Job shops that fold sheet into enclosures, ducts and truck panels need a CNC hydraulic press brake for 12 ft sheet. Most of their bends are short and in thin sheet, but some run the full length in 5 mm mild steel. The machine works two shifts a day, indoors, among oil mist and mill scale.

The operator needs both hands for a large sheet. For small parts, both hands must be clear of the tools before anything moves. Nobody may reach the closing tools from the front or the back. Flange length and bending depth come from a program.

The machine stands on a flat concrete floor, and no pit may be dug. Power comes from overhead. Customers keep their American-style punches and dies. We expect to sell 40 machines a year.

| Need | Target or limit |
|---|---|
| Bending length | 12 ft sheet, 3,658 mm |
| Bending force | at least 1,100 kN |
| Passes between the frames | 10 ft sheet, 3,048 mm |
| Throat depth | at least 180 mm |
| Stroke; opening over the bare bed | at least 200; at least 380 mm |
| Approach, pressing, return speed | at least 100, 6, 80 mm/s |
| Backgauge travel; speed | at least 500 mm; 200 mm/s |
| Sheet height above the floor | 900 to 1,200 mm |
| Tool tang | 12.7 x 15.9 mm |
| Punch height | 100 to 250 mm |
| Floor space with controls; height | 5.6 x 2.1 m; 3.2 m |
| Mass with oil | at most 11 t |
| Supply | 460 V, three-phase, 60 Hz, fused at 30 A |
| Standards | ANSI B11.3, NFPA 79 |
| Works cost | at most USD 75,000 |

## Design

**Twelve feet of bend, and no pit**

The hardest job is 5 mm mild steel over the full length. In a 50 mm vee, at a tensile strength of 420 N/mm², it takes 1.42 × 420 × 5² / 50 = 298 N/mm, or 1,090 kN over 3,658 mm. I rate the machine at 1,245 kN. Two other cases matter as much: a small bend away from the middle, and a heavy ram hanging over someone's hands.

Side frames outside the full length would stand 3,708 mm apart, middle to middle. Bow grows with the fourth power of the span, so the bed would bow 1.7 times as much as on 3,250 mm. I set the frames 3,200 mm apart inside, which passes 10 ft sheet, and let 12 ft sheet run through the throats.

Each frame is a 50 mm S355 plate that reaches 1,150 mm back from the bend line, with a 203 mm throat. Half the force acts 676 mm from the middle of the 947 mm section: 622,500 × 676 / (50 × 947² / 6) + 622,500 / (50 × 947) = 69 N/mm². My limit for a welded frame on two shifts is 80, but the peak at the throat's 75 mm corner radius must still be worked out; it may need a larger one. A 400 mm throat in the same plate gives 120. It would need 75 mm plates, and their extra 0.8 t is half of what is left under 11 t, for depth that nobody asked for.

The bed is an 80 mm plate, 740 mm deep, that ends 10 mm above the floor and carries a 100 x 90 table bar. Its top is at 840 mm. The die rail adds 192 and the low die 22, so the sheet lies at 1,054 mm. Bending alone bows the bed about 0.6 mm at rated force. With shear, the overhanging ends and the ram's own bow, I estimate 1.3 mm between the tools. The die rail is therefore crowned by 0.6 mm, which suits just under half the rated force. Adjustable crowning would suit every load, but I leave it out to save cost.

The raised ram's lower edge stands 482 mm over the table. A ram 50 mm deeper would bow only about 0.06 mm less, and a 250 mm punch would be 32 mm too long for the rail and the low die. The ram's ends are 463 mm deep. At their necks they carry (622,500 × 213 − 142,000 × 208) / (60 × 463² / 6) = 48 N/mm², or 57 with the clamps' seat cut away.

**Two cylinders, one level ram**

Two proportional valves with a scale at each end could steer the cylinders separately and tilt the ram by program. They are also the dearest way to keep it level. I use a gear flow divider and a torque tube instead. The tube is 220 x 25 with 420 mm arms, 2,800 mm apart: 80,000 × 1.48×10⁸ / (2,800 × 420²) = 24 kN for each millimetre between the arms. Its left trunnion is eccentric by 8 mm, to set the ram parallel.

The bores are 203.2 mm. At 200 bar they push 2 × 649 kN. The 45 bar counterbalance takes off 2 × 34, and about 21 kN of moving weight helps, which leaves 1,250 kN. Eight M24 bolts would each have to hold 77 kN of thrust by friction. So a 20 mm shoulder on the mount plate takes it, at 614,000 / (254 × 20) = 121 N/mm².

**Fast without a large motor**

One pump giving 88 l/min at 200 bar needs 29 kW, and a 30 A feeder gives only 24 kVA. I split the pump into 28 and 60 l/min on an 11 kW motor. The small section presses alone, at 9.3 kW and 7.2 mm/s. The large one joins in only for the return, below 60 bar.

The ram approaches by its own weight, and the bores fill through prefill valves from a tank behind them. The 177.8 mm rods leave an annulus of only 7,600 mm². That gives 127 mm/s with 58 l/min out of each rod end, and 96 mm/s on the return. With 120 mm rods the return would drop to 35 mm/s.

A holding block sits directly on each rod port, so no tube carries the ram. Two approach valves in series and a counterbalance valve shut it in. If the counterbalance valve stuck, the area ratio would raise the rod end to 4.3 times the cap pressure, so a safety valve beside it opens at 120 bar.

Tank, motor and manifold sit high up between the frames. A separate power unit would take floor space and need long suction lines.

**Hands, sheet and gauge**

A light curtain in front would be broken by the hands that hold the sheet. A laser guard rides on the ram instead, its beam just under the punch. Until the ram's stopping distance from 127 mm/s is worked out against the beam's lead, the front isn't shown to be closed. Its posts slide 195 mm, for punches 87 to 282 mm high. A light curtain closes the back between the frames. At each end, (3,658 − 3,300) / 2 = 179 mm of the tools stand outside the frames, where it doesn't reach. There the tools can be reached from behind, so that need is missed. A fixed guard outside each frame must close the way in before release; the model doesn't have it yet. Still to be worked out is how far it must stand out and up, past the laser heads and their hanging cables, so that no arm reaches round or over it. It must also let 12 ft sheet into the throat and, on the right, leave the cabinet's stop button and main switch within reach; the lubricator may have to move back for it. A pedal leaves both hands free for large sheets; two palm buttons on a pedestal keep them away from small ones. They don't hold back the gauge's servo, so that need is missed until its enable waits for them too.

The backgauge runs on size 25 rails with a ball screw of 10 mm lead. A servo at 3,000 rpm through a 2:1 belt gives 250 mm/s. Height is set by handwheel, which saves a second driven axis. The gauge control also ends the stroke at the programmed depth, by a linear scale.

**Making forty a year**

Large castings would need patterns that 40 machines a year hardly repay, so frame and ram are cut from plate and welded. The frame is relieved before machining. The table and the cylinder shoulders are then cut in the same weldment, which makes them level with each other. Cylinder bodies are forged C45, bored and honed. Pistons are 42CrMo4, turned in one with their rods, then hardened and chromed. The die rail is milled C45.

Covers and cabinet are laser-cut and folded DC01. The gauge bar, with its T-slot and hollow, is an aluminium extrusion; 122 m a year is enough for one profile. Pump, motor, valves, hydraulic seals, linear guides, servo, controls, laser heads and light curtain are bought.

Assembly starts with the painted, levelled frame. Ways and torque tube go in first, then the tested cylinders, bolted up under their shoulders. The ram is hoisted in and joined to rods, guides and links. Power unit, valves and tubes follow, then tooling, backgauge and cabinet. Cables are drawn in before the cabinet's door and the covers go on. Last come earth tests, filling, bleeding, valve settings and test bends.

**Check against the brief**

- Bending length: met by bed, rail and ram. The clamp bars leave gaps of up to 77 mm, which a 305 mm punch bridges. The five punches supplied cover only 1,541 mm; full-length bends need more tools.
- Force: met by calculation, 1,245 kN; to be proved with load cells. I estimate 180 N/mm² in the cylinder's blind corner, to be strain-gauged.
- Between the frames: met. The curtain leaves 3,116 mm at sheet height.
- Throat: met, 203 mm at sheet height. On the left, the lubricator's handle reaches to 178 mm from the bend line, and to 153 mm when pulled, but it lies 35 mm below the sheet.
- Stroke and opening: met, 254 and 482 mm, with rail and punches off and the gauge backed out. With the supplied tools the punch reaches the bottom of a bend in 2 mm sheet 92 mm below the top of the stroke. These punches are 182 mm high; 132 mm ones would add 50 mm each way, or 0.9 s to a bend.
- Speeds: approach and return met by calculation, 127 and 96 mm/s. Pressing, 7.2 mm/s, ignores pump leakage; above 17% it misses 6, so the maker's figure is needed.
- Backgauge: met, 610 mm and 250 mm/s. Lowered to sheet height, it is stopped by the supplied die 4 mm short of fully forward.
- Sheet height: met, 1,054 mm with the supplied tools.
- Tang: met, 12.7 x 15.9 mm with 17 mm of room. Punch height: met. Under a 250 mm punch, 482 − 192 − 22 − 250 = 18 mm stays free over the low die, and the backgauge reaches down to it. A 100 mm punch ends the same bend 174 mm below the top of the stroke.
- Floor space and height: met, 5.08 x 1.87 m and 2.85 m.
- Mass: 9.3 t by estimate, so met; to be weighed.
- Supply: met. The motor takes 19 A and the control transformer about 3 A; the feeder enters from above.
- Oil mist and mill scale: rods and guides have wipers, but the gauge's rails and ball screw lie open and need covers.
- Standards: ANSI B11.3 missed as long as the tools can be reached from behind outside the frames; the rest to be tested on the first machine.
- Cost: not costed yet; parts and hours must be summed against USD 75,000. Torque tube, fixed crown, hand-set gauge height and welded plate serve it.

Some weak spots stay open. The crown is right at one load only; buyers must be asked what angle error they allow at full load. A 100 kN bend 500 mm off centre would tilt the ram 0.7 mm between the arms if the tube worked alone, so such bends need care and a load limit, not yet worked out. The cables to the ram hang and flex, and need a monthly look.

design.py (build123d, millimetres) builds the pieces and their assembly, and ends with product, the parts list, where each made piece names the folder of its shop programs. Its other words: bodies: what moves as one, the first standing still; joins: how the copies of a body hold; joints: a tree, each at 0 in the pose drawn; stops: copies that meet at the end of a range; loops: pins that close a linkage; couples: gears, screws, belts and cables; cables: drawn only; order: each copy with the way it comes from, and how far; show: about six seconds of the product at work; stands: false if it is held, hung or bolted down; mounted: what a wall, door or bench holds; beside: lies by the product; yearly: how many are made in a year; spec: the ratings, loads, sizes and flows of such a product; drives: what moves each axis; tools: tool points with their payload; unit: two parts of one bought reducer or screw; harnesses: wires and cables with their ends, holds and runs, cut to length; fills: oil, gas, sand, potting or vacuum in a vessel, not drawn. Part 1 of 11:

FILE: design.py
"""CNC hydraulic press brake, 140 US tons x 12 ft. x along the bed, y back from the bend line, z up from the floor."""

import itertools
import math
from collections import namedtuple

from build123d import *
from build123d.topology import topo_explore_connected_faces


UP, DOWN, FRONT, BACK, LEFT, RIGHT = (0, 0, 1), (0, 0, -1), (0, -1, 0), (0, 1, 0), (-1, 0, 0), (1, 0, 0)
SIDES = (-1, 1)  # left, right
CUT = Mode.SUBTRACT
CLEAR = {4: 4.5, 5: 5.5, 6: 6.6, 8: 9, 10: 11, 12: 13.5, 16: 17.5, 20: 22, 24: 26}  # ISO 273 medium
COUNTERBORE = {5: 10, 6: 11, 8: 15, 10: 18, 12: 20, 16: 26}
G_QUARTER, G_THREE_EIGHTHS, G_HALF, G_THREE_QUARTERS, G_ONE, G_SUCTION = 13.16, 16.66, 20.96, 26.44, 33.25, 47.8  # ISO 228 G1/4 to G1 1/2
CAVITY, POPPET_CAVITY, INSERT_D, SOCKET_D = 22.23, 33.34, 22, 20  # 7/8-14 UNF, 1 5/16-12 UN, M22 x 1.5, M20 x 1.5
PITCH = {4: 0.7, 5: 0.8, 6: 1, 8: 1.25, 10: 1.5, 12: 1.75, 16: 2, 24: 3, 25: 1.5, 30: 3.5,
         SOCKET_D: 1.5, INSERT_D: 1.5, CAVITY: 1.814, POPPET_CAVITY: 2.117, G_QUARTER: 1.337, G_THREE_EIGHTHS: 1.337, G_HALF: 1.814, G_THREE_QUARTERS: 1.814, G_ONE: 2.309, G_SUCTION: 2.309}
TAP_DRILL = {4: 3.3, 5: 4.2, 6: 5, 8: 6.8, 10: 8.5, 12: 10.2, 16: 14, 24: 21, 25: 23.5, 30: 26.5,
             SOCKET_D: 18.5, INSERT_D: 20.5, CAVITY: 20.5, POPPET_CAVITY: 31, G_QUARTER: 11.8, G_THREE_EIGHTHS: 15, G_HALF: 19, G_THREE_QUARTERS: 24.5, G_ONE: 30.5, G_SUCTION: 45}
DRILL_POINT = 0.3  # of the diameter, at 118 degrees
EDGE, LEAD_IN = 1, (2, 6)  # a turned edge's chamfer; depth and length of the slope that leads a seal or a seat in
SHEET = 2  # all covers; bent at a radius of one thickness
PLATE_BREAK, SHEET_BREAK = 0.5, 0.3  # the chamfer on cut edges that a hand meets

# ---- Frame
LENGTH, BETWEEN_FRAMES, THROAT, STROKE, OPEN_HEIGHT = 3658, 3200, 203, 254, 482
FLOOR_GAP, BED_T, BED_TOP = 10, 80, 840
TABLE_W, TABLE_H = 100, 90
SLOT_W, SLOT_ROOM, SLOT_LIP, SLOT_FLOOR = 22, 37, 22, 38  # T-slot 22
T_BOLT_HEAD, T_BOLT_NECK, T_BOLT_L, T_WASHER = (35, 14), (21.6, 14), 120, (50, 21, 6)  # DIN 787 M20 x 22 and DIN 6340
BED_CABLE_HOLE, BED_CABLE_D, BED_CLIP_HOLE = (914, 612), 76, (795, 627)
BED_END_HOLES = [(x, z) for x in (1742, 1812) for z in (650, 727)]  # M12, for front support arms
SIDE_T, SIDE_DEPTH, FRAME_TOP = 50, 1150, 2535
SIDE_X = (BETWEEN_FRAMES + SIDE_T) / 2  # middle of a side frame, and the cylinder's axis
SIDE_IN, SIDE_OUT = SIDE_X - SIDE_T / 2, SIDE_X + SIDE_T / 2
THROAT_Z, THROAT_R, SIDE_CORNER = (BED_TOP - TABLE_H, 1400), (150, 75), 230
SLING_HOLE, SLING_D = (800, 2400), 70
HOIST_Y, LIFT_HOLE_X, LIFT_HOLE_D = 260, 700, 40  # M30 hoist rings over the centre of mass; shackle holes in crown and brace
FOOT_W, FOOT_L, FOOT_T, FOOT_R, FOOT_X, FOOT_Z = 140, 100, 30, 20, 1665, 32
FOOT_HOLE_X, FOOT_HOLE_Y, REAR_FOOT_Y, FLOOR_PAD_D, FLOOR_PAD_T, FLOOR_PAD_DIMPLE = 38, 58, 1060, 70, 12, (25, 3)
TIE_W, TIE_H, TIE_WALL, TIE_Y, TIE_Z = 100, 150, 10, 1028, 225
DECK_T, DECK_Y = 20, (70, 705)
DECK_Z = FRAME_TOP - DECK_T
CROWN_T, CROWN_H = 20, 285
TANK_Y, TANK_W, TANK_H, TANK_T, TANK_R = 500, 380, 315, 6, 10
TANK_Z = DECK_Z - TANK_H
BAFFLE_X, BAFFLE_H, BAFFLE_CORNER = 250, 200, 50
SUCTION_X, SUCTION_Z, SUCTION_D, SUCTION_L, SUCTION_INSIDE, SUCTION_THREAD = 1100, 70, 60, 100, 40, 22
DRAIN_X, DRAIN_D, DRAIN_L = -1200, 40, 20
SUCTION_Y = TANK_Y + TANK_W / 2 - TANK_T - SUCTION_INSIDE
LEVEL_X, LEVEL_Z, LEVEL_PITCH, LEVEL_PAD, LEVEL_T = -400, 205, 127, (50, 170, 12), 14
CLEANOUT_X, CLEANOUT_D, CLEANOUT_CIRCLE, CLEANOUT_RIM, CLEANOUT_T, GASKET_T, GASKET_SET = (-1000, 1100), 240, 280, 310, 6, 3, 2.5
CLEANOUTS = [(x, TANK_Y) for x in CLEANOUT_X]  # one on each side of the baffle
SHELF_Y, SHELF_W, SHELF_H, SHELF_T, SHELF_TOP = 925, 400, 200, 10, 2160  # a closed box, which rings far above the motor's 29 Hz

# ---- Cylinders: heights from the body's lower face
CYL_Z, CYL_W, CYL_H, CYL_CORNER, BORE, ROD_D = 1915, 254, 470, 5, 203.2, 177.8
CAP_T, CAP_SPIGOT, CAP_CIRCLE, CAP_SCREWS, CAP_SINK = 35, 50, 229, 24, 13  # the screws take the bottomed piston at 210 bar, 28 kN each
PISTON_H, PISTON_GAP, PISTON_RELIEF = 90, 0.3, (4, 18)
WEAR_T, WEAR_H, SEAL_T, SEAL_H, WIPER_T, WIPER_H = 1.5, 15, 7.5, 12, 5, 7
PISTON_WEAR_Z, PISTON_SEAL_Z = (23, 69), 47  # from the piston's lower face
WIPER_Z, ROD_SEAL_Z, ROD_WEAR_Z, CAP_RING_Z, CAP_RING = -31, -12, 15, 36, (2.8, 4.8)
BACKUP_T, SCARF_W, SCARF_ANGLE = 1.4, 0.2, 30  # the back-up ring on the air side of the cap's O-ring; groove to ISO 3601-2
ROD_PORT_Z, ROD_PORT_D, ROD_RING_D, PORT_THREAD, FILL_PORT_D, FILL_RING_D, O_RING_CORD = 60, 18, 25, 17, 50, 60, 3.5
BORE_RELIEF, PORT_RELIEF, HONE_RELIEF = 1.4, (16, 24), 5  # the seal passes the port untouched, and the hone runs out
UNDERCUT_R, UNDERCUT_DEPTH, UNDERCUT_W, UNDERCUT_SLOPES = 12, 13, 18, (20, 30)  # rounds the blind end's corner into the head, clear of the piston: 180 N/mm2 at rated force
MOUNT_BACK, SHOULDER, TAIL_H, TAIL_W, TAIL_RELIEF = 185, 20, 140, 70, 3
TAIL_Z = CYL_Z - TAIL_H
LEDGE_R, LEDGE_RUN_OUT = 10, 45  # the groove that rounds the shoulder's root
MOUNT_BOLTS = [(x, z) for x in (-95, 95) for z in (60, 170, 280, 390)]  # M24
PREFILL_X, PREFILL_Z, PREFILL_D, PREFILL_WALL, PREFILL_R, PREFILL_BACK, PREFILL_DIP = 75, 535, 65, 3, 120, 440, 210
PREFILL_W, PREFILL_H, PREFILL_SCREWS, PREFILL_SINK, PIPE_RING_D = 150, 120, 110, 45, 75
PREFILL_FLANGE_T, PREFILL_FLANGE_SCREWS = 30, [(x, PREFILL_Z + z) for x in (-115, 95) for z in (-42, 42)]  # M8, into the mount plate
# the holding block lies on the rod port, under the cover
HOLD_T, HOLD_Y, HOLD_Z, HOLD_SCREW_Z, HOLD_SINK = 52, (-80, 90), (25, 235), (50, 95), 13
HOLD_SCREWS, SAFETY_Z = [(y, z) for y in (-40, 40) for z in HOLD_SCREW_Z], sum(HOLD_SCREW_Z) / 2
HOLD_X, POPPET_Z, APPROACH_Y, APPROACH_PORT_Z = (CYL_W + HOLD_T) / 2, (130, 185), 20, 60
HOLD_TUBE_OUT = 6  # the two tubes stand this far outside the block's middle, so that a spanner on their nuts swings clear of the cylinder
HOLD_TUBE_X = HOLD_X + HOLD_TUBE_OUT
# at mid-stroke the seats' centres lie level with the edge rollers, so the fullest tilt shifts the ram there by 0.23 at most
SEAT_D, SEAT_H, SEAT_SPHERE, ROD_BOLT_HOLE, ROD_FILLET = 180, 20, 330, 28, 2
DOME_R = ROD_D / 2 - LEAD_IN[0]
ROCKER_D, ROCKER_H = 44, 13  # spherical washer and its seat
STANDOFF_L, STANDOFFS = 55, [(100, 85), (100, 405)]  # (y, z) on the cylinder's outer face
COVER_X, COVER_Z, COVER_RETURN, COVER_DEPTH = (-141, CYL_W / 2 + STANDOFF_L + SHEET), (-5, 663), 25, 265
COVER_HOOK_HOLE, COVER_HOOK_D = (13, 595), 7  # it hangs by this to be coated
COVER_SCREWS = [(x, z) for x in (-102, 102) for z in (18, 443)]
WING_W, WING_Z, WING_RETURN, WING_SCREW_X, WING_SCREW_Z = 115, (5, 468), 42, 38, (80, 400)

# ---- Ram and its guides
RAM_T, RAM_EDGE, RAM_SHOULDER, RAM_STEP, RAM_TOP = 60, 1312, 1775, 2310, 2490
RAM_NECK_X, RAM_SLOPE_X, RAM_NECK_R, RAM_CORNER_R = 1412, (1155, 1335), 110, 40
RAM_UP = BED_TOP + OPEN_HEIGHT - RAM_EDGE
RAM_DOWN = STROKE - RAM_UP
PISTON_Z = CAP_SPIGOT + RAM_DOWN
BORE_DEPTH, ROD_RIM = PISTON_Z + PISTON_H + RAM_UP, RAM_SHOULDER + SEAT_H - CYL_Z - PISTON_Z
HOOK_X, HOOK_Z, HOOK_SLOT, HOOK_EYE_X, HOOK_EYE_D = 988, 2410, 25, 926, 52
WINDOW_W, WINDOW_Z, WINDOW_R = 90, (1567, 1727), 20
HATCH_W, HATCH_H, HATCH_Z, HATCH_SCREWS = 142, 212, 1648, 192
RAM_SPARE_HOLES, RAM_SPARE_D = [(-1320, 1849), (-1150, 1849), (-1235, 1746)], 18
BRACE_L, BRACE_DEPTH, BRACE_END, BRACE_T, BRACE_Z = 2500, 180, 50, 25, 1600
LINER_W, LINER_H, LINER_T, GIB_PLAY, SHIM_T = 34, 80, 3, 0.05, 1
OIL_GROOVE, OIL_GROOVE_W, OIL_GROOVE_DEPTH, OIL_HOLE_D, FELT_H, FELT_T = (20, 50), 4, 1, 4, 8, 4
BRACKET_X, BRACKET_Z, BRACKET_W, BRACKET_H, BRACKET_T, BRACKET_SHANK = 1466, 1400, 130, 345, 62, 16
BRACKET_SCREWS = [(81, 312), (27, 326), (81, 170), (81, 30), (27, 19)]
LAND_Y, LAND_FROM, LAND_R, LAND_RIM = 28, (1383, 1905), 16, 8  # the faces milled into the rolled plate for the upper gibs and the brackets
BRACKET_BACK = LAND_Y + BRACKET_T
WAY_W, WAY_T, WAY_H, WAY_SCREWS = 100, 30, 360, (-140, 0, 140)
WAY_Y, WAY_Z = BRACKET_BACK + LINER_T + GIB_PLAY, THROAT_Z[1] + WAY_H / 2
KEEPER_H, KEEPER_LEG, KEEPER_T, KEEPER_SCREWS = 150, 70, 65, [(35, -25), (35, 25)]
KEEPER_GAP, KEEPER_Z = WAY_T + 2 * (LINER_T + GIB_PLAY), BRACKET_Z + BRACKET_H - KEEPER_H / 2
LINER_X, LINER_Z = BRACKET_X + BRACKET_W - LINER_W / 2, BRACKET_Z + BRACKET_H - FELT_H - LINER_H / 2
WAY_OIL = (WAY_Y + WAY_T / 2, WAY_Z + WAY_H / 2)
GUIDE_L, GUIDE_W, GUIDE_H, GUIDE_SINK, GUIDE_JAW, GUIDE_SHIM_T = 112, 150, 140, 21, 35, 2
GUIDE_SCREWS = [(y, z) for y in (-60, 60) for z in (-30, 50)]
SHOE_W, SHOE_T, SHOE_SCREW_Z, SHOE_SINK, SHOE_LINER_H, SHOE_GROOVE = 25, 15, (-55, 20), 6.5, 120, (12, 90)
GUIDE_X, GUIDE_Z = SIDE_X - CYL_W / 2, CYL_Z + WING_SCREW_Z[0]
SHOE_X, SHOE_Y = SHOE_W / 2 - GUIDE_L, LAND_Y + LINER_T + GIB_PLAY
GUIDE_SLOT, GUIDE_LINER_X, GUIDE_OIL_Y = 2 * (SHOE_Y + SHOE_T + SHIM_T), GUIDE_X + SHOE_X, SHOE_Y + SHOE_T / 2
ROLLER_D, ROLLER_W, ROLLER_PIN_D, ROLLER_PIN_L, ROLLER_PLAY = 47, 25, 20, 140, 0.3
ROLLER_X = RAM_NECK_X + ROLLER_PLAY + ROLLER_D / 2
ROLLER_SLOT, ROLLER_SLOT_FLOOR = ROLLER_W + 0.4, ROLLER_X - GUIDE_X + ROLLER_D / 2 + 4
SPACER_L, SPACER_W, SPACER_H, SPACER_SCREW_Z = 50, 30, 50, 22

# ---- Torque tube
TUBE_Y, TUBE_Z, TUBE_D, TUBE_WALL = 550, 1985, 220, 25  # 24 kN for each mm between the two links
PLUG_SETBACK, BEARING_SHIM_D, BEARING_SHIM_T = 2, 70, 3
PLUG_D, PLUG_L, PLUG_RIM, PLUG_BORE, WELD_PLAY, RUN_PLAY, PRESS_FIT = 200, 80, 25, 82, 0.4, 0.06, 0.03
JOURNAL_D, JOURNAL_L, BEARING_D, BEARING_W, BEARING_BALL = 60, 44, 90, 36, 80  # spherical plain bearing GE 60
PLUG_X = SIDE_IN - BEARING_SHIM_T - PLUG_SETBACK
TUBE_L, PLUG_SEAT = 2 * (PLUG_X - PLUG_RIM), (JOURNAL_L + BEARING_W) / 2 - PLUG_SETBACK
TRUNNION_D, TRUNNION_FLANGE, TRUNNION_FLANGE_T, ECCENTRIC = 80, 120, 12, 8
TILT_HEAD_D, TILT_HEAD_L, TRUNNION_HEAD_L, TILT_BAR_HOLE = 90, 188, 40, 16
RING_D, RING_T, RING_CIRCLE, RING_GAP = 180, 25, 150, 1
BEARING_X, TILT_TURN, TILT_TICK, TILT_TICKS = SIDE_IN - BEARING_SHIM_T - JOURNAL_L / 2, 45, 1.27, 5  # a tick is 0.05 in over the ram's length
TICK_R, TICK_W, TICK_DEPTH, SPRING_PIN, STOP_PIN_R, POINTER_Z, POINTER_SEAT = (58, 63), 1.5, 0.4, (8, 24), 54, RING_T + 6, 10
TICK_TURNS = [math.degrees(math.asin(k * TILT_TICK / LENGTH * 2 * BEARING_X / ECCENTRIC)) for k in range(-TILT_TICKS, TILT_TICKS + 1)]
ARM_X, ARM_L, ARM_T, ARM_ANGLE, ARM_HUB_R, EYE_R = 1400, 420, 40, 16, 150, 42
LINK_L, LINK_T, LINK_GAP, LUG_Y, LUG_H, BUSH_WALL, THRUST_WASHER = 450, 20, 1.6, 130, 180, 2.5, (62, 40.2, 1.5)
PIN_D, PIN_HEAD_D, PIN_HEAD_T, BUSH_PLAY = 40, 50, 6, 0.02  # tight in the links; each bush is burnished to its pin
PIN_L = ARM_T + 2 * (LINK_T + LINK_GAP)
ARM_PIN = (TUBE_Y - ARM_L * math.cos(math.radians(ARM_ANGLE)), TUBE_Z + ARM_L * math.sin(math.radians(ARM_ANGLE)))
LUG_PIN = (LUG_Y, ARM_PIN[1] - math.sqrt(LINK_L**2 - (ARM_PIN[0] - LUG_Y) ** 2))

# ---- Tooling: US style tangs, 0.500 x 0.625 in
TANG_W, TANG_H, TANG_ROOM, TANG_PLAY = 12.7, 15.9, 17, 0.1
CLAMP_H, CLAMP_T, CLAMP_PITCH, CLAMP_SCREWS, CLAMP_RELIEF, CLAMP_HEEL = 60, 25, 200, 18, 1, 8
CLAMP_SCREW_X = [(k - (CLAMP_SCREWS - 1) / 2) * CLAMP_PITCH for k in range(CLAMP_SCREWS)]
# each kind of bar: its screws, the length before the first and after the last, and each copy's first screw
CLAMP_BARS = {"Clamp bar": (3, 99.5, 99.5, (1, 7, 10)), "Cut clamp bar": (3, 25, 99.5, (4, 15)), "Short clamp bar": (2, 99.5, 105, (13,)), "End clamp bar": (1, 129, 24, (0,))}
SPRING_D, SPRING_WIRE, SPRING_POCKET, SPRING_DEPTH, INSERT_L = 21, 1.6, 24, 10, 26
PUNCH_L, PUNCH_T, PUNCH_H, PUNCH_TIP_R, PUNCH_X, PUNCH_PITCH, PUNCHES, TOOL_ANGLE = 305, 32, 182, 1, -485, 309, 5, 85
PUNCH_BEVEL = PUNCH_T / 2 / math.tan(math.radians(TOOL_ANGLE / 2))
RAIL_H, RAIL_W, RAIL_FOOT_W, RAIL_FOOT_H, RAIL_CHAMFER, RAIL_FILLET, RAIL_SHIFT = 192, 60, 124, 50, 4, 5, 3
RAIL_TOP = BED_TOP + RAIL_H
RAIL_CROWN = 0.6  # its middle stands this much over its ends: bed and ram bow apart as far at just under half the rated force
RAIL_PINS, RAIL_PIN_D, RAIL_PIN_L, RAIL_PIN_OUT = [(-1700, 32), (1700, 32)], 12, 30, 10
PIN_SLOT = (RAIL_PIN_D + 0.2, RAIL_PIN_D + 2 * RAIL_SHIFT + 1, RAIL_PIN_OUT + 1)
RAIL_PITCH, POCKET_W, POCKET_H, POCKET_Z, POCKET_R = 305, 112, 50, 70, 8
POCKET_X = [k * RAIL_PITCH for k in range(-5, 6, 2)]
DIE_SCREW_X, DIE_SCREW_DROP = [-1778, *(k * RAIL_PITCH for k in range(-5, 6)), 1778], 10
RAIL_FOOT_HOLES = [((k + 0.5) * RAIL_PITCH, 38) for k in range(-6, 6)]
DIE_L, DIE_W, DIE_H, DIE_V, DIE_RADII = 1540, 32, 22, 16, (2, 1)  # a low die for 2 mm sheet
DIE_X, DIE_V_DEPTH = PUNCH_X + PUNCH_PITCH * (PUNCHES - 1) / 2, DIE_V / 2 / math.tan(math.radians(TOOL_ANGLE / 2))
BEND_STROKE = RAM_EDGE - PUNCH_H - (RAIL_TOP + DIE_H - DIE_V_DEPTH) - 3  # to the bottom of a bend in 2 mm sheet

# ---- Hydraulics: places on the deck are (x, y)
LINE_D, LINE_WALL, LINE_R, LINE_Y, CAP_LINE_Z, ROD_LINE_Z = 18, 2, 36, 88, 2593, 2655  # 3 m/s in the feed, 4.8 m/s in each rod line
RETURN_D, RETURN_R, RETURN_Z, FEED_Z, FEED_KNEE_X, ROD_LINE_KNEE = 25, 70, 2838, 2745, -330, 170
DELIVERY_WALL, DELIVERY_R = 3, 50  # the large pump's tube stands under the full pressure
POST_X, POST_W, POST_T, POST_H, CLIP_DROP = (-1298, -818, 818, 1298), 40, 10, 125, 22
BANJO_T, BANJO_SEAT, FITTING_SEAT, FITTING_H, STUD_L, LINE_NUT = 36, 25, 12, 30, 14, 32
APPROACH_D, APPROACH_WALL, APPROACH_NUT, ELBOW_LEG, REGULATOR_BODY, BYPASS_BODY = 22, 1.5, 36, 45, 70, 40
MANIFOLD_Y, MANIFOLD_W, MANIFOLD_L, MANIFOLD_H = 320, 270, 360, 80
MANIFOLD_TOP, MANIFOLD_FRONT = FRAME_TOP + MANIFOLD_H, MANIFOLD_Y - MANIFOLD_L / 2
# from the manifold's middle
ROD_PORT_X, RETURN_PORT, FEED_PORT, PUMP_PORT, NG10_AT = (-12, 115), (110, 80), (-60, 155), (-95, -155), (-75, 0)
MANIFOLD_SCREWS, MANIFOLD_EYE = [(-120, -100), (60, -100), (-90, 130), (25, 130)], (0, -15)
LOW, HIGH, GALLERY_D, WIDE_GALLERY_D, PLUG_THREAD = 24, 48, 14, 18, 12  # the two levels of galleries
# two-way cartridge cavities: thread and its length, the mouth and depth of the O-ring's cone, the step's depth, the lead-in's mouth, the nose's drill and bore, the side port's depth
Cavity = namedtuple("Cavity", "thread threaded seat step lead_in drill nose port")
SIZE_10 = Cavity(CAVITY, 14, (24, 2.5), 24, 19, 15.5, (15.88, 33.3), 18.3)  # C-10-2
SIZE_16 = Cavity(POPPET_CAVITY, 19, (35.5, 3.3), 34.1, 30.6, 28, (28.6, 46.8), 24.6)  # C-16-2
SIDE_PORT, SIDE_PORT_D, SEAT_SLOPE, LEAD_IN_SLOPE, POPPET_LINK_D, POPPET_COIL, VALVE_SWITCH = SIZE_10.port, 11.5, 15, 30, 16, (46, 85), (22, 25)
ROD_GALLERY_Y, RELIEF_Y, PILOT_Y, TONNAGE_Y, TANK_GALLERY_Y, FAST_PUMP_X, COOLER_PORT_X = -120, -80, (-40, -140), 12, 26, -110, 114
UNLOADER_AT, UNLOADER, UNLOADER_DRAIN, UNLOADER_OUTLET_Y, UNLOADER_RING_D = (760, 590), (140, 100, MANIFOLD_H), (-20, -15), 25, 35
UNLOADER_SCREWS, UNLOADER_COIL = [(UNLOADER_DRAIN[0] + s * 32, UNLOADER_DRAIN[1]) for s in SIDES], (42, 20, MANIFOLD_H + 55)
UNLOADER_PORTS = [((UNLOADER[0] / 2, 0, HIGH), RIGHT), ((-UNLOADER[0] / 2, UNLOADER_OUTLET_Y, HIGH), LEFT)]  # in and out
DROP_AT, DROP_L, DROP_WALL, TANK_PORT_D = tuple(a + b for a, b in zip(UNLOADER_AT, UNLOADER_DRAIN)), 220, 5, 24
NG6_AT = {"Low-speed valve": (0, 19.5, -90), "Decompression valve": (103.6, -38, 180)}  # x, y and turn
PLUG_SINK, PLUG_LENGTH, PILOT_PORT = 0.5, 9, (-88, 78)
TONNAGE_AT, TONNAGE_BLOCK, TONNAGE_SCREWS = (280, 1480), (130, 60, 60), [(6, -18), (6, 18)]  # the operator's control: (y, z) outside the right frame
KNOB_X, DIAL_X, PILOT_DEPTH, PILOT_H, KNOB_TURNS = 38, -40, 42, 40, 5
VENT_H, PILOT_DRAIN, HOSE_R = 32, (380, 2470), 120  # the drain: (y, z) in the tank's end, over the oil
NG10_SCREWS = [(x, y) for x in (-23, 23) for y in (-27, 27)]  # ISO 4401-05, spool along y
NG6_SCREWS = [(-15.5, -20.25), (-16.25, 20.25), (16.25, 20.25), (15.5, -20.25)]  # ISO 4401-03, spool along y
NG6_PIN, T_BRIDGE = (16.25, 12.75), (-62, 66, 8)  # the locating pin's hole; x, z and bore of the gallery from T to T1
NG10_PORTS = {"P": (-16.7, 0), "A": (-1.6, -10.3), "B": (-1.6, 10.3), "T": (9.5, -23.8), "T1": (9.5, 23.8)}
NG6_PORTS, NG6_PORT_D, NG6_H = {"T": (-10.4, 1.25), "A": (0, -7.55), "B": (0, 9.95), "P": (10.4, 1.25)}, 7, 48
DIVIDER_AT, DIVIDER_OUTLET, DIVIDER_INLET, DIVIDER_H = (-505, LINE_Y + BANJO_T / 2), 33, (-38, 195), 85
DIVIDER_SCREWS = [(-75, 110), (75, 110)]
SPILL_PORT, SPILL_AT = (0, 222, DRAIN_L + BANJO_T / 2), (DIVIDER_AT[0], 440)  # the divider's reliefs spill into the tank
FILTER_AT, FILTER_H, FILTER_HOLE, FILTER_SCREWS = (-703, 400), 62, 92, [(0, -58), (0, 58)]
FILTER_INLET, FILTER_SIDE_PORT, FILTER_LID, FILTER_FLOOR, ELEMENT = 100, (100, 26, 30), (84, 14), -230, (62, 34)  # from the bowl's axis
BREATHER_AT, JUNCTION_AT, JUNCTION_SCREWS, JUNCTION_H, CONDUIT_D, CONDUIT_L = (-330, 590), (-1268, 600), [(-90, 0), (90, 0)], 90, 26.7, 240
FRAME_EARTH_AT, OIL_SWITCH_AT, OIL_SWITCH_H = (-1200, 420), (600, 520), 40
JUNCTION_W, JUNCTION_WALL, JUNCTION_BLOCK, JUNCTION_LID_SCREWS, JUNCTION_ENTRY = 150, 6, (60, 30, 42), (130, 70), 30  # its lid faces the front
JUNCTION_GLANDS = {20: ((0, JUNCTION_W / 2, JUNCTION_ENTRY), BACK), 12: ((JUNCTION_W / 2, 0, JUNCTION_ENTRY), RIGHT)}  # for the supply cable and the frame's earth wire
VALVE_BOX_AT, VALVE_BOX, VALVE_BOX_SCREWS, VALVE_BOX_NOSE = (290, 560), (220, 54, 22), [(-100, 0), (100, 0)], 15
VALVE_PLUGS = [(x, y) for x in range(-75, 76, 30) for y in (13, -13)]
MOTOR_X, MOTOR_AXIS, MOTOR_PAD, BELL_L = 130, 160, (540, 60, 25), 175  # IEC 160M B35
MOTOR_FEET, MOTOR_FEET_X, MOTOR_CIRCLE, PUMP_BOLTS = (210, 254), -213, 300, 146  # pump: SAE B
MOTOR_BOX_W, MOTOR_BOX_Y, MOTOR_BOX_Z, MOTOR_BOX_WALL, MOTOR_LID_SCREWS = 150, (120, 232), -155, 6, 126  # the terminal box
MOTOR_GLAND, MOTOR_STUDS = (0, 205, MOTOR_BOX_Z + MOTOR_BOX_W / 2), {pin: (24 * (k - 1.5), 195, -185) for k, pin in enumerate(("U1", "V1", "W1", "PE"))}
PUMP_SHAFT, PUMP_KEY = 22.23, (6.35, 2.8)  # SAE B: 7/8 in with a 1/4 in key
# motor and pump, 146 kg with their pads, float on four rubber mounts about their centre of mass: 2.7 of sag, 10 Hz
PAD_X, MOUNT_SPAN, MOUNT_D, MOUNT_H, MOUNT_THREAD, MOUNT_SINK = -112, 480, 50, 40, 10, 13
MOTOR_MOUNTS = [(MOTOR_X + PAD_X + a * MOUNT_SPAN / 2, b * MOTOR_FEET[1] / 2) for a in SIDES for b in SIDES]
PAD_Z = SHELF_TOP + MOUNT_H
BELL_EARTH, SHELF_EARTH = (0, -156, 22), (320, 60)  # an earth strap bridges the rubber mounts
MOTOR_Z = PAD_Z + MOTOR_PAD[2] + MOTOR_AXIS
PUMP_X, PUMP_OUTLETS, PUMP_TAIL = MOTOR_X + BELL_L, [(0, 80, 100), (0, 80, 210)], 310  # small and large section; the end of the inlet's hose tail
PIPE_D, PIPE_WALL, PIPE_R, PIPE_KNEE, PIPE_SOCKET, PIPE_GAP, SLEEVE_D, SLEEVE_BORE, SLEEVE_L, HOSE_CLAMP_W = 45, 2, 90, (60, 90), 40, 120, 55, 44.5, 200, 12  # the suction line: its hose lets the pump float
COCK_L, COCK_TAIL, COCK_SOCKET, COCK_BALL_Z, COCK_BALL, COCK_BORE, COCK_NECK = 150, 45, 20, 92, 62, 38, 55  # its shut-off valve
COCK_X = PUMP_X + PUMP_TAIL + PIPE_GAP
COOLER_X, COOLER_SCREWS, COOLER_PORTS = -900, (420, 100), [(150, -18, 400), (-150, -18, 400)]  # in and out
FAN_AT, FAN_D, FAN_CIRCLE, FAN_BOX, FAN_GLAND = (0, 85, 192), 300, 330, (0, 85, 30), (18, 15)
LUBE_AT, LUBE_SCREWS = (290, 940), [(-58, 0), (58, 0)]  # (y, z) on the left frame
PLUNGER_AT, PLUNGER_D, PLUNGER_IN, PLUNGER_STROKE = (46, 65, 75), 10, 60, 25
OIL_BAR_AT, OIL_BAR, OIL_BAR_SCREWS, OIL_PASS_Z = (260, 2050), (20, 100, 16), [(0, -38), (0, 38)], 1930  # (y, z) inside each frame
OIL_OUTLETS, OIL_FITTING_H = (-20, 0, 20), 16

# ---- Backgauge
GAUGE_TRAVEL, GAUGE_AHEAD = 610, 11  # run right forward, its face is 12 from the bend line
GAUGE_LIFT = (-70, 30)  # at -46 the strip's middle is level with the die, and at -58 the fingers' steps, which then carry a long sheet
GAUGE_RANGE, GAUGE_CLEAR = (-GAUGE_AHEAD, GAUGE_TRAVEL - GAUGE_AHEAD), 60  # this far back, the bar is clear of the ram and the laser heads
BAR_L, BAR_Y, BAR_Z, BAR_W, BAR_H, BAR_NOSE, BAR_SLOPE = 3048, 35, 1086, 100, 53, 28, 40
BAR_SLOT, BAR_LIP, BAR_ROOM, BAR_SCREW_Y, BAR_SCREW_X = 8.2, 4, (8, 16.5), 78, 25
BAR_HOLLOW = [(20, 7, 3), (64, 7, 3), (64, 46, 3), (43, 46, 3), (20, 31, 3)]
BAR_T_SLOT = [(0, BAR_SLOT / 2), (BAR_LIP, BAR_SLOT / 2), (BAR_LIP, BAR_ROOM[1] / 2), (BAR_LIP + BAR_ROOM[0], BAR_ROOM[1] / 2)]  # its upper half; slot 8
BAR_SECTION = [(0, 0, 1), (BAR_W, 0, 3), (BAR_W, BAR_H, 3), (BAR_SLOPE, BAR_H, 3), (0, BAR_NOSE, 1), *[(y, BAR_NOSE / 2 - s * z) for s in SIDES for y, z in BAR_T_SLOT[::-s]]]
STRIP_L, STRIP_T, STRIP_H, STRIP_NUT_X = 1780, 12, 25, (-800, 0, 800)
SLOT_NUT, SLOT_KEY = (18, 16, 6), (8, 3)  # a T-slot nut, and its rib between the slot's lips
FINGER_X, FINGER_W, FINGER_L, FINGER_H, FINGER_STEP = (1255, 1305), 40, STRIP_T, 36, 6  # fingers and strip gauge in one plane
FINGER_HEEL, FINGER_HEEL_Z, FINGER_SCREW_X = 5, -BAR_NOSE / 2 - 0.1, (-10, 10)
STRIP_SCREW_X = [x + u for x in STRIP_NUT_X for u in FINGER_SCREW_X]
FINGER_GAP, FINGER_OUT = FINGER_X[1] - FINGER_X[0] - FINGER_W, (BAR_L + FINGER_W) / 2 - FINGER_X[1]
STRIP_OUT, STRIP_GAP = -(BAR_L + STRIP_L) / 2, FINGER_X[0] - (STRIP_L + FINGER_W) / 2  # with the strip slid off the bar's left end,
FINGER_IN = (FINGER_W - BAR_L) / 2 - FINGER_X[0]  # the fingers run its whole length
LIFT_X, LIFT_Y, LIFT_POST_D, LIFT_POST_L = 300, 170, 50, 460
VEE_TOP, VEE_FOOT, VEE_H, VEE_LAND, VEE_Y = 105, 32, 50, 5, (-95, 25)
BEAM_L, BEAM_W, BEAM_T, BEAM_Z = 700, 80, 30, 885
LIFT_NUT_D, LIFT_NUT_FLANGE, LIFT_NUT_SCREWS, LIFT_LEAD = 32, 10, [(-24, 0), (24, 0)], 4
WHEEL_Z, WHEEL_HUB, LIFT_TAIL = BEAM_Z + BEAM_T + LIFT_NUT_FLANGE + GAUGE_LIFT[1], 20, 16  # each end of the screw has a tail for a lock nut
POST_BUSH_D, POST_BUSH_L, POST_BUSH_FLANGE, POST_BUSH_CIRCLE = 80, 192, (116, 13), 98  # LMF50L
BASE_W, BASE_H, BASE_T, BASE_R, BASE_TOP, BASE_END = 460, 120, 12, 20, 700, TIE_Y + TIE_W / 2
BASE_FLANGE, BASE_FLANGE_Z, BASE_BOLTS = (580, 20, 180), 630, (530, 120)
BASE_Y = BED_T / 2 + BASE_FLANGE[1]
LEG_W, LEG_T, LEG_FOOT, LEG_BOLT_X = 240, 12, 170, 80
TRACK_X, TRACK_Y, TRACK_L, TRACK_PITCH, TRACK_HOLES, TRACK_PAD = 160, 549, 860, 60, 14, (40, 920, 30)  # size 25 rails
TRACK_Z = BASE_TOP + TRACK_PAD[2]
TRACK_SCREW_Y = [(k - (TRACK_HOLES - 1) / 2) * TRACK_PITCH for k in range(TRACK_HOLES)]
RUNNER_L, RUNNER_H, RUNNER_SCREWS, BUFFER_L, BUFFER_H = 84, 36, (57, 45), 25, 30
RUNNER_SPAN = TRACK_L - GAUGE_TRAVEL - RUNNER_L
CARRIAGE, CARRIAGE_Y, CARRIAGE_Z = (730, 300, 20), TRACK_Y - sum(GAUGE_RANGE) / 2, TRACK_Z + RUNNER_H
CARRIAGE_TOP = CARRIAGE_Z + CARRIAGE[2]
SCREW_AXIS, SCREW_LEAD, SCREW_Y = 34, 10, (100, 1038)  # ball screw 25 x 10 between its shoulders, BF20 and BK20
SCREW_Z = BASE_TOP + SCREW_AXIS
BK_L, BK_NUT, BK_SCREWS, BF_SCREWS = 38, (20, 30, 11), [(x, y) for x in (-35, 35) for y in (8, 27)], [(-35, -13), (35, -13)]  # BK20: 70 x 19
NUT_Y, NUT_D, NUT_CIRCLE, NUT_HOUSING, NUT_HOUSING_SCREWS = 340, 40, 51, (100, 45, 28), [(x, y) for x in (-40, 40) for y in (-34, -11)]
NUT_SCREWS = [(NUT_CIRCLE / 2 * math.cos(math.radians(a)), NUT_CIRCLE / 2 * math.sin(math.radians(a))) for a in (-45, 0, 45, 135, 180, 225)]
PULLEY_D, PULLEY_BORE, PULLEY_W, PULLEY_Y, BELT_W, BELT_T, BELT_CENTRES = (37.1, 75.3), (19, 17), 22, 1094, 15, 2, 121
PULLEY_TEETH, BELT_GROOVE = (24, 48), (3.2, 2.2)  # HTD 5M: a groove's width and depth
SERVO_Z, SERVO_SPIGOT, SERVO_CIRCLE, SERVO_FLANGE_T, TAKE_UP = SCREW_Z - BELT_CENTRES, 70, 90, 10, (-2, 4)
BELT_GUARD, BELT_GUARD_Z, BELT_GUARD_SCREWS = (130, 300, 42), 640, [(-50, 30), (50, 30)]
TRAVEL_SWITCHES, HOME_SCREWS, HOME_SOCKET = [(90, 110), (90, 995)], [(0, -28), (0, 28)], (0, 18, 35)  # home, and the rear limit
SWITCH_HOLE_AT, SWITCH_GROMMET, SERVO_SOCKETS = (90, 860), (20, 11, BASE_T), {"power": (55, 0, -85), "encoder": (55, 0, -125)}

# ---- Laser guard and what else the ram carries: places on its face are (x, z)
GUARD_X, GUARD_Z, GUARD_ARM, GUARD_ARM_X, GUARD_ARM_SCREWS = 2102, 1540, (50, 75, 4), (1690, 2140), (25, 110)
GUARD_RAIL, GUARD_RAIL_Z = (80, 15), (1245, 1765)
GUARD_POST, GUARD_POST_R, GUARD_POST_Z, GUARD_POST_SCREWS = (55, 35), 3, (1168, 1767), (1517, 1607)
GUARD_POST_Y = RAM_T / 2 - GUARD_RAIL[1] - GUARD_POST[1] / 2
GUARD_POST_L, POST_SOCKET_Z, SOCKET_FLANGE, POST_CAP_SCREWS = GUARD_POST_Z[1] - GUARD_POST_Z[0], 1705, 3, [(9, -9), (-16, -28)]
POST_PLUG, POST_WALL, POST_SLEEVE, HEAD_SCREW_Z, GROMMET_Z, GROMMET_D = (45, 25, 40), 4.8, (14, 9, 22), (12, 28), 1220, 10
GUARD_SET, GUARD_SLOT_W, GUARD_RECESS, GUARD_CORNER, SLIDER = (-100, 95), 14, (32, 8), 5, (20, 14, 120)  # for punches 90 to 280 high
SLIDER_Z, TENON_W = sum(GUARD_POST_SCREWS) / 2, GUARD_SLOT_W - 0.1
RECESS_Z = tuple(SLIDER_Z - GUARD_Z + s * SLIDER[2] / 2 + travel for s, travel in zip(SIDES, GUARD_SET))
GUARD_SLOT_Z = (RECESS_Z[0] - GUARD_CORNER, RECESS_Z[1] + GUARD_CORNER)
HEAD_SOCKETS = [(72, -10), (50, -22)]  # outward and up from each post's lower end
PARK_X, PARK_Z, PARK_BLOCK, PARK_SCREWS = 1778, 1448, (30, 30, 80), 60
CONTROL_AT, CONTROL_SIZE, CONTROL_MOUNT, CONTROL_SCREWS = (1160, 1829), (315, 105, 268), (320, 25, 80), 200
DISPLAY_W, DISPLAY_Z, KEYPAD_SCREWS = 265, (46, 72), (140, 244)
READOUT_AT, READOUT_SIZE, READOUT_SCREWS, READOUT_SOCKET_X = (1303, 1500), (146, 60, 84), 80, -40
KEY_HOLDER_AT, PAPER_BAR_AT, PAPER_BAR_TILT = (850, 1642), (506, 1739), 6
KEY_MAGNETS, PAPER_MAGNETS = [(x, z) for x in (-40, 40) for z in (-45, 45)], [(-115, 0), (0, 0), (115, 0)]
RATING_AT, RATING_SIZE, SERIAL_AT, SERIAL_SIZE, SERIAL_SCREWS, LABEL_T = (-1363, 1761), (74, 73), (-1433, 1613), (157, 50), 126, 1
WARNING_AT, WARNING_SIZE = (1248, 1614), (226, 138)
SCALE_Y, SCALE_Z, SCALE_L, SCALE_SCREWS, READER_Z, READER_X, READER_H = 312, 1360, 460, 440, 1450, 1540, 50
SCALE_ARM_Z, SCALE_ARM_T, SCALE_ARM_H, SCALE_ARM_END, SCALE_ARM_SCREWS = 1500, 4, 40, 15, (18, 44)
SCALE_LINK_L, SCALE_LINK_EYE, SCALE_LINK_T, LINK_BALL_D, LINK_BALL_L = 60, 18, 6, 11.1, 14  # it takes up the 1.1 that the tilted ram moves sideways
SCALE_PINS = [(READER_X - LINK_BALL_L / 2, SCALE_Y, z) for z in (SCALE_ARM_Z, SCALE_ARM_Z - SCALE_LINK_L)]  # on the arm, and on the reader
LIMIT_AT, LIMIT_RAIL, LIMIT_SCREWS, SENSOR, SENSOR_SCREW, SENSOR_FOOT = (245, 1380), (400, 30, 16), 380, (26, 30, 36), 25, 5  # (y, z) inside the right frame
SENSOR_SOCKET = (9, 26)  # across from the sensor's middle, and over its rail
LIMIT_Z = (math.floor(SCALE_ARM_Z - SCALE_ARM_H / 2 - BEND_STROKE) - 1, SCALE_ARM_Z + SCALE_ARM_H / 2 + RAM_UP / 2)
LIMIT_SET = (LIMIT_AT[1] - (LIMIT_SCREWS - SLOT_NUT[0]) / 2 + 5 + SENSOR_SCREW - LIMIT_Z[0], LIMIT_Z[1] - LIMIT_Z[0] - SENSOR[0])  # from a screw's head to the upper sensor
# a light curtain closes the back, 220 behind the carriage at the end of its travel: (y, z) inside the frames
CURTAIN_AT, CURTAIN, CURTAIN_FIELD, CURTAIN_SCREWS = (1230, 950), (40, 1540, 34), 1500, [(0, -782), (0, 782)]
CURTAIN_ARM, CURTAIN_ARM_W, CURTAIN_ARM_T, CURTAIN_ARM_SCREWS = (-140, 20), 50, 8, (-125, -95)  # along y from the curtain's middle
CURTAIN_ARM_HOLES = [(y, z) for y in CURTAIN_ARM_SCREWS for _, z in CURTAIN_SCREWS]
# a stop button in the bay, and the reset outside the curtain, where all the bay is in view: the y of each box
BOXES, BOX_Z = {"Stop box": 1000, "Reset box": 1330}, 1400
BOX_W, BOX_H, BOX_WALL, BOX_LUGS, BOX_LID_SCREWS, BOX_GLAND = 80, 62, 4, [(-50, 0), (50, 0)], 64, (18, 20, 12)  # a gland: across, long, and over the back
RESET_ARM, CURTAIN_SOCKET = (CURTAIN_ARM[0], 165), 22

# ---- Cabinet on the right frame: sizes from the middle of its back, u toward the rear and v up
CABINET_AT, CABINET, CABINET_SCREWS = (830, 1400), (600, 900, 220), (520, 840)
DOOR_DEPTH, DOOR_GAP, DOOR_LAP, DOOR_SEAL_T, HINGE_V, HINGE_OUT, LATCH_U, LATCH_REACH, LATCH_LEVER = 20, 3.5, 4, 5, (-320, 320), 18, -250, 24, 100

DOOR_SWITCH_AT, DOOR_SWITCH_SCREWS, EARTH_LUG_L, TOOTHED_T, NUT_M6_H = (-250, 185), [(-10, 0), (10, 0)], 20, 0.7, 5.2  # the switch: (v, depth) on the front wall
PANEL_EARTH, WALL_EARTH, STRAP_EARTH, DOOR_EARTH = (236, -350), (-380, 150), (-225, 180), (230, -380)  # the wall's and the door strap's: (v, depth) on the rear one
EARTH_BAR_AT, EARTH_BAR, EARTH_BAR_SCREWS = (-130, -235), (150, 12, 26), [(-68, 0), (68, 0)]
VENT_V, VENT_W, VENT_HOLE, VENT_FRAME, VENT_SCREWS, VENT_FAN_DEPTH = (-120, 200), 105, 92, 124, 108, 40  # filter fan and outlet in the rear wall
PANEL, PANEL_SCREWS, PANEL_STAND = (520, 780, 3), (480, 740), 12
RAILS, RAIL_END = [("DIN rail", 0, 280), ("DIN rail", 0, 70), ("DIN rail", 0, -355), ("Short DIN rail", -125, -135)], 10  # piece, u and v; from each end to its screw
DIN_L, SHORT_DIN_L, DUCT_V, DUCT_L, DUCT_W, DUCT_H, DUCT_PITCH, DUCT_SLOT = 440, 180, (175, -30, -290), 438, 40, 60, 20, (12, 12)  # a slot's width, and its floor
RISER_U, RISER_V, RISER_W, RISER_NOTCH = 236, (-320, 205), 30, 60  # the upright ducts: 24 V at the front, power at the rear; cut away where the others meet them
RISER_SCREWS = (-240, -60, 120)
TRANSFORMER_AT, TRANSFORMER_SCREWS, TRANSFORMER_STRIP, DRIVE_AT, DRIVE_SCREWS = (40, -155), (120, 130), (100, 140, 28), (170, -155), [(0, -88), (0, 88)]
ISOLATOR_V, ISOLATOR_W, GLAND_W, DRIVE_GLAND_W = 250, 150, 57, 127
# in the front wall: joint, piece and height. The keys choose off, inch or single stroke, and palm buttons or pedal
OPERATORS = {"mode key": ("Key selector", 130), "station key": ("Key selector", 60), "pump start": ("Start button", -10), "cabinet stop": ("Stop button", -90)}
OPERATOR_W, KEY_TURN = 130, 90
# each cable's gland stands in line with its terminals: metric thread, u and depth
TOP_GLANDS = {"supply": (20, -260, ISOLATOR_W), "receiver": (20, -222, GLAND_W), "guard panel": (16, -188, GLAND_W), "control": (25, -150, GLAND_W), "transmitter": (20, -113, GLAND_W),
              "valve box": (25, -76, GLAND_W), "fan": (16, 152, GLAND_W), "motor": (20, 190, GLAND_W)}
LOW_GLANDS = {"pedestal": (16, -200, GLAND_W), "foot switch": (16, -160, GLAND_W),
              **{name: (12, -130 + 30 * k, GLAND_W) for k, name in enumerate(("scale", "lower limit", "upper limit", "bay stop", "reset", "home", "rear limit", "curtain sender", "curtain receiver"))},
              "encoder": (16, 153, DRIVE_GLAND_W), "servo": (16, 187, DRIVE_GLAND_W)}
GLAND_BORE = {12: 6, 16: 10, 20: 13.5, 25: 16}
TRANSFORMER, DRIVE, ISOLATOR, ISOLATOR_POLES = (150, 80, 135), (70, 156, 160), (70, 80, 75), (-21, -7, 7, 21)
# name: what is bought, rail, place along it, width, height, depth, grams
DEVICES = {
    "Fuse holder": ("fuse holder 3-pole 600 V 30 A with time-delay fuses", 0, -40, 54, 80, 65, 250),
    "Contactor": ("contactor 460 V 32 A with twin clamps, coil 24 V, with overload relay, holding, signal and mirror contact", 0, 20, 55, 125, 100, 750),
    "Control fuses": ("fuse holder 2-pole 600 V with 6 A time-delay fuses", 0, 70, 36, 80, 65, 170),
    "Breaker": ("circuit breaker 2-pole 230 V 6 A", 0, 110, 36, 85, 70, 240),
    "Power supply": ("power supply 230 V to 24 V 10 A", 3, -90, 60, 125, 115, 900),
    "Fuse terminals": ("24 V distribution terminals with four fuses 2 A and one 8 A", 3, -170, 80, 90, 80, 220),
    "PLC": ("PLC 24 V, 16 inputs, 12 outputs", 1, -130, 150, 95, 75, 500),
    "Stroke controller": ("press safety controller 24 V with two-hand function, valve monitoring and 8 safe outputs", 1, -20, 67.5, 100, 115, 450),
    "Safety relay": ("safety relay 24 V with three two-channel inputs, four contacts 8 A and monitored reset", 1, 50, 45, 100, 115, 350),
    "Guard controller": ("laser guard controller 24 V", 1, 140, 130, 110, 80, 700),
    "Upper terminals": ("row of 28 three-level terminals 300 V 10 A with bridges and earth terminals", 0, -140, 140, 50, 80, 400),
    "Power terminals": ("row of 11 terminals 600 V 41 A with bridges and earth terminals", 0, 170, 80, 50, 45, 160),
    "Lower terminals": ("row of 68 three-level terminals 300 V 10 A with bridges and earth terminals", 2, -40, 340, 50, 80, 950),
}

# ---- Wiring: what holds the cables and lets them through
M8_SOCKET, M12_SOCKET, M17_SOCKET, M23_THREAD, PLUG_GRIP = (8, 7), (12, 9), (17, 10), 23, 8  # round connectors, IEC 61076-2: across and deep; how far a coupling nut screws on
ROUND_PLUG, ANGLE_PLUG = (22, 36), (36, 45, 30, 36)  # M17: across and long. M23: across and long, and how far out and up its cable leaves
CONTACT_W, CONTACT_Z, CONTACT_L = 22, -34, 25  # a button's contact block: across its flats, its terminals under the panel, and its length
TIE_MOUNT, TIE_SLOT, TIE_SLOT_X, TIE_MOUNT_FLOOR = (30, 16, 10), (6, 4, 7), -10, 3  # a saddle under the bundle: the tie passes through its slot
CLAMP_BAND, CLAMP_WALL, CLAMP_TAB, CLAMP_REACH = 12, 2.5, 1.5, 11  # cushioned clamps, DIN 3016; from the screw to the cable's side
FRAME_GROMMET, BED_GROMMET = (60, 50, SIDE_T), (BED_CABLE_D, 66, BED_T)  # hole, bore and wall
HOOK_GUARD_T, HOOK_GUARD_H = 3, 18  # the strip on which a cable lies in the ram's right hook
FRAME_HOLES = {"bay": (745, 680), "tie": (TIE_Y, 345), "shelf": (1050, 2205)}  # (y, z) in the right frame, far behind the throat
LOOP_Y, LOOP_GLANDS = 258, {"control": (25, 800, "Gland"), "guard panel": (20, 660, "Reducing gland")}  # the two cables to the ram hang from under the deck: thread, x and kind
RISER_Y, DECK_LANE, SHELF_LANE, MOTOR_LANE, TIE_LANE, SERVO_LANE, SENSOR_LANE, PEDAL_LANE = 690, 678, 1097, 1040, TIE_Y - 18, TIE_Y + 18, 1650, 600
# the faces that carry them: the way that each looks, and its coordinate on that axis
FACES = {"right outside": (RIGHT, SIDE_OUT), "right inside": (LEFT, SIDE_IN), "left outside": (LEFT, -SIDE_OUT), "deck": (UP, FRAME_TOP), "shelf": (UP, SHELF_TOP), "gauge base": (UP, BASE_TOP),
         "tie top": (UP, TIE_Z + TIE_H / 2), "tie back": (BACK, TIE_Y + TIE_W / 2), "gauge leg": (FRONT, BASE_END), "bed": (BACK, BED_T / 2), "ram": (BACK, RAM_T / 2),
         "control case": (UP, CONTROL_AT[1] + CONTROL_SIZE[2] / 2)}
# name: face, the screw's two other coordinates, the way that the cable runs, and a clamp's size; the others are tie mounts
FIXINGS = {
    "riser 1": ("right outside", RISER_Y, 2170, UP), "riser 2": ("right outside", RISER_Y, 2340, UP),
    "right valves 1": ("right outside", 560, 2170, FRONT), "right valves 2": ("right outside", 340, 2170, FRONT),
    "supply": ("right outside", 880, 2100, BACK), "receiver clamp": ("right outside", 560, 2290, UP, 12),
    "pedestal 1": ("right outside", 630, 620, DOWN), "pedestal 2": ("right outside", 630, 360, DOWN), "pedestal clamp": ("right outside", 614, 100, DOWN, 10),
    "gauge drop": ("right outside", 930, 620, DOWN), "curtain drop 1": ("right outside", 1120, 620, DOWN), "curtain drop 2": ("right outside", 1120, 230, DOWN),
    "servo drop": ("right outside", SERVO_LANE, 580, DOWN),
    "bay 1": ("right inside", 745, 860, UP), "bay 2": ("right inside", 745, 1190, UP), "bay 3": ("right inside", 745, 1500, UP),
    "bay 4": ("right inside", 620, SENSOR_LANE, FRONT), "bay 5": ("right inside", 460, SENSOR_LANE, FRONT),
    "scale clamp": ("right inside", 530, 1400, DOWN, 6), "limit clamp": ("right inside", 375, 1330, DOWN, 5),
    "boxes": ("right inside", 890, 1190, BACK), "reset": ("right inside", 1115, 1240, BACK),
    "pedal 1": ("right inside", 540, PEDAL_LANE, FRONT), "pedal 2": ("right inside", 200, PEDAL_LANE, FRONT),
    "pedal 3": ("bed", 1430, PEDAL_LANE, LEFT), "pedal clamp": ("bed", 1130, PEDAL_LANE - 16, LEFT, 10),
    "left valves 1": ("left outside", 335, 2410, DOWN), "left valves 2": ("left outside", 335, 2240, DOWN), "transmitter clamp": ("left outside", 450, 2440, BACK, 12),
    **{f"deck {k}": ("deck", x, DECK_LANE, LEFT) for k, x in enumerate((1440, 1080, 740, 420, 80, -280, -640), 1)},
    "deck 8": ("deck", -803, 480, FRONT), "deck 9": ("deck", -1080, 310, LEFT), "deck 10": ("deck", -1480, 335, LEFT), "deck front": ("deck", -1090, 130, LEFT),
    "ram cables 1": ("deck", 1310, 450, FRONT), "ram cables 2": ("deck", 1120, LOOP_Y, LEFT), "manifold": ("deck", 260, 420, FRONT),
    "shelf 0": ("shelf", 1480, 1060, LEFT), **{f"motor {k}": ("shelf", x, MOTOR_LANE, LEFT) for k, x in enumerate((1150, 800, 480), 1)},
    **{f"shelf {k}": ("shelf", x, SHELF_LANE, LEFT) for k, x in enumerate((1150, 750, 380, -20, -380, -700, -1060), 1)}, "shelf 8": ("shelf", JUNCTION_AT[0], 900, FRONT),
    **{f"tie {k}": ("tie top", x, TIE_LANE, LEFT) for k, x in enumerate((1450, 1060, 670, 280, -150, -570, -990, -1400), 1)},
    **{f"servo {k}": ("tie top", x, SERVO_LANE, LEFT) for k, x in enumerate((1450, 1060, 670, 330), 1)},
    "curtain": ("tie back", -1540, TIE_Z, DOWN), "servo leg": ("gauge leg", 160, 450, UP),
    **{f"base {k}": ("gauge base", SWITCH_HOLE_AT[0], y, FRONT) for k, y in enumerate((720, 500, 280), 1)},
    "control clamp": ("ram", 1030, 2370, UP, 16), "panel clamp": ("ram", 864, 2290, UP, 10), "control case": ("control case", 1280, -135, RIGHT),
}

# ---- Pedestal and foot switch
PEDESTAL_AT, PEDESTAL_BASE, PEDESTAL_CORNER, PEDESTAL_BASE_T = (2490, -258), (795, 425, 18), 130, 3
COLUMN_W, COLUMN_WALL, HEAD_Z, HOOD, HOOD_CORNER, PALM_RECESS = 50, 3, 850, (480, 140, 110), 25, 45
HEAD_TRAY = (HOOD[0] - 2 * PALM_RECESS, HOOD[1] - 2 * SHEET, HOOD[2] - 3 * SHEET)
HEAD_FLANGE, HEAD_FLANGE_HOLE, HEAD_FLANGE_SCREWS = (170, 80, 4), 32, (140, 54)
HOOD_SCREWS, TOP_BUTTON_X, PALM_Z, BUTTON_HOLE, BUTTON_TRAVEL = [(-175, 16), (175, 16)], 88, 52, 30.5, 5
BOW_TUBE, BOW_SPAN, BOW_OUT, BOW_Z = (12, 2, 24), 260, 50, 58  # the pedestal's handle; its tube: across, wall and bend radius
PEDESTAL_NOTCH, BUTTON_DEPTH, TERMINALS_AT, TERMINAL_STRIP, TERMINAL_SCREWS = (24, 12), 45, (0, 46), (96, 22, 20), [(-55, 0), (55, 0)]
BASE_GROMMET, CORD_GRIP = (32, 26, PEDESTAL_BASE_T), (20, 9.6, SHEET)  # hole, bore and wall
FOOT_SWITCH_AT, FOOT_SWITCH_TURN, PEDAL_PIVOT = (437, -240), -27, (150, 30)
FOOT_GLAND, FOOT_GLAND_SIZE, FOOT_GLAND_TILT = (66, 160, 92), (22, 50), math.radians(30)  # on its right side, leaning outward
FOOT_GLAND_WAY = (math.sin(FOOT_GLAND_TILT), 0, math.cos(FOOT_GLAND_TILT))
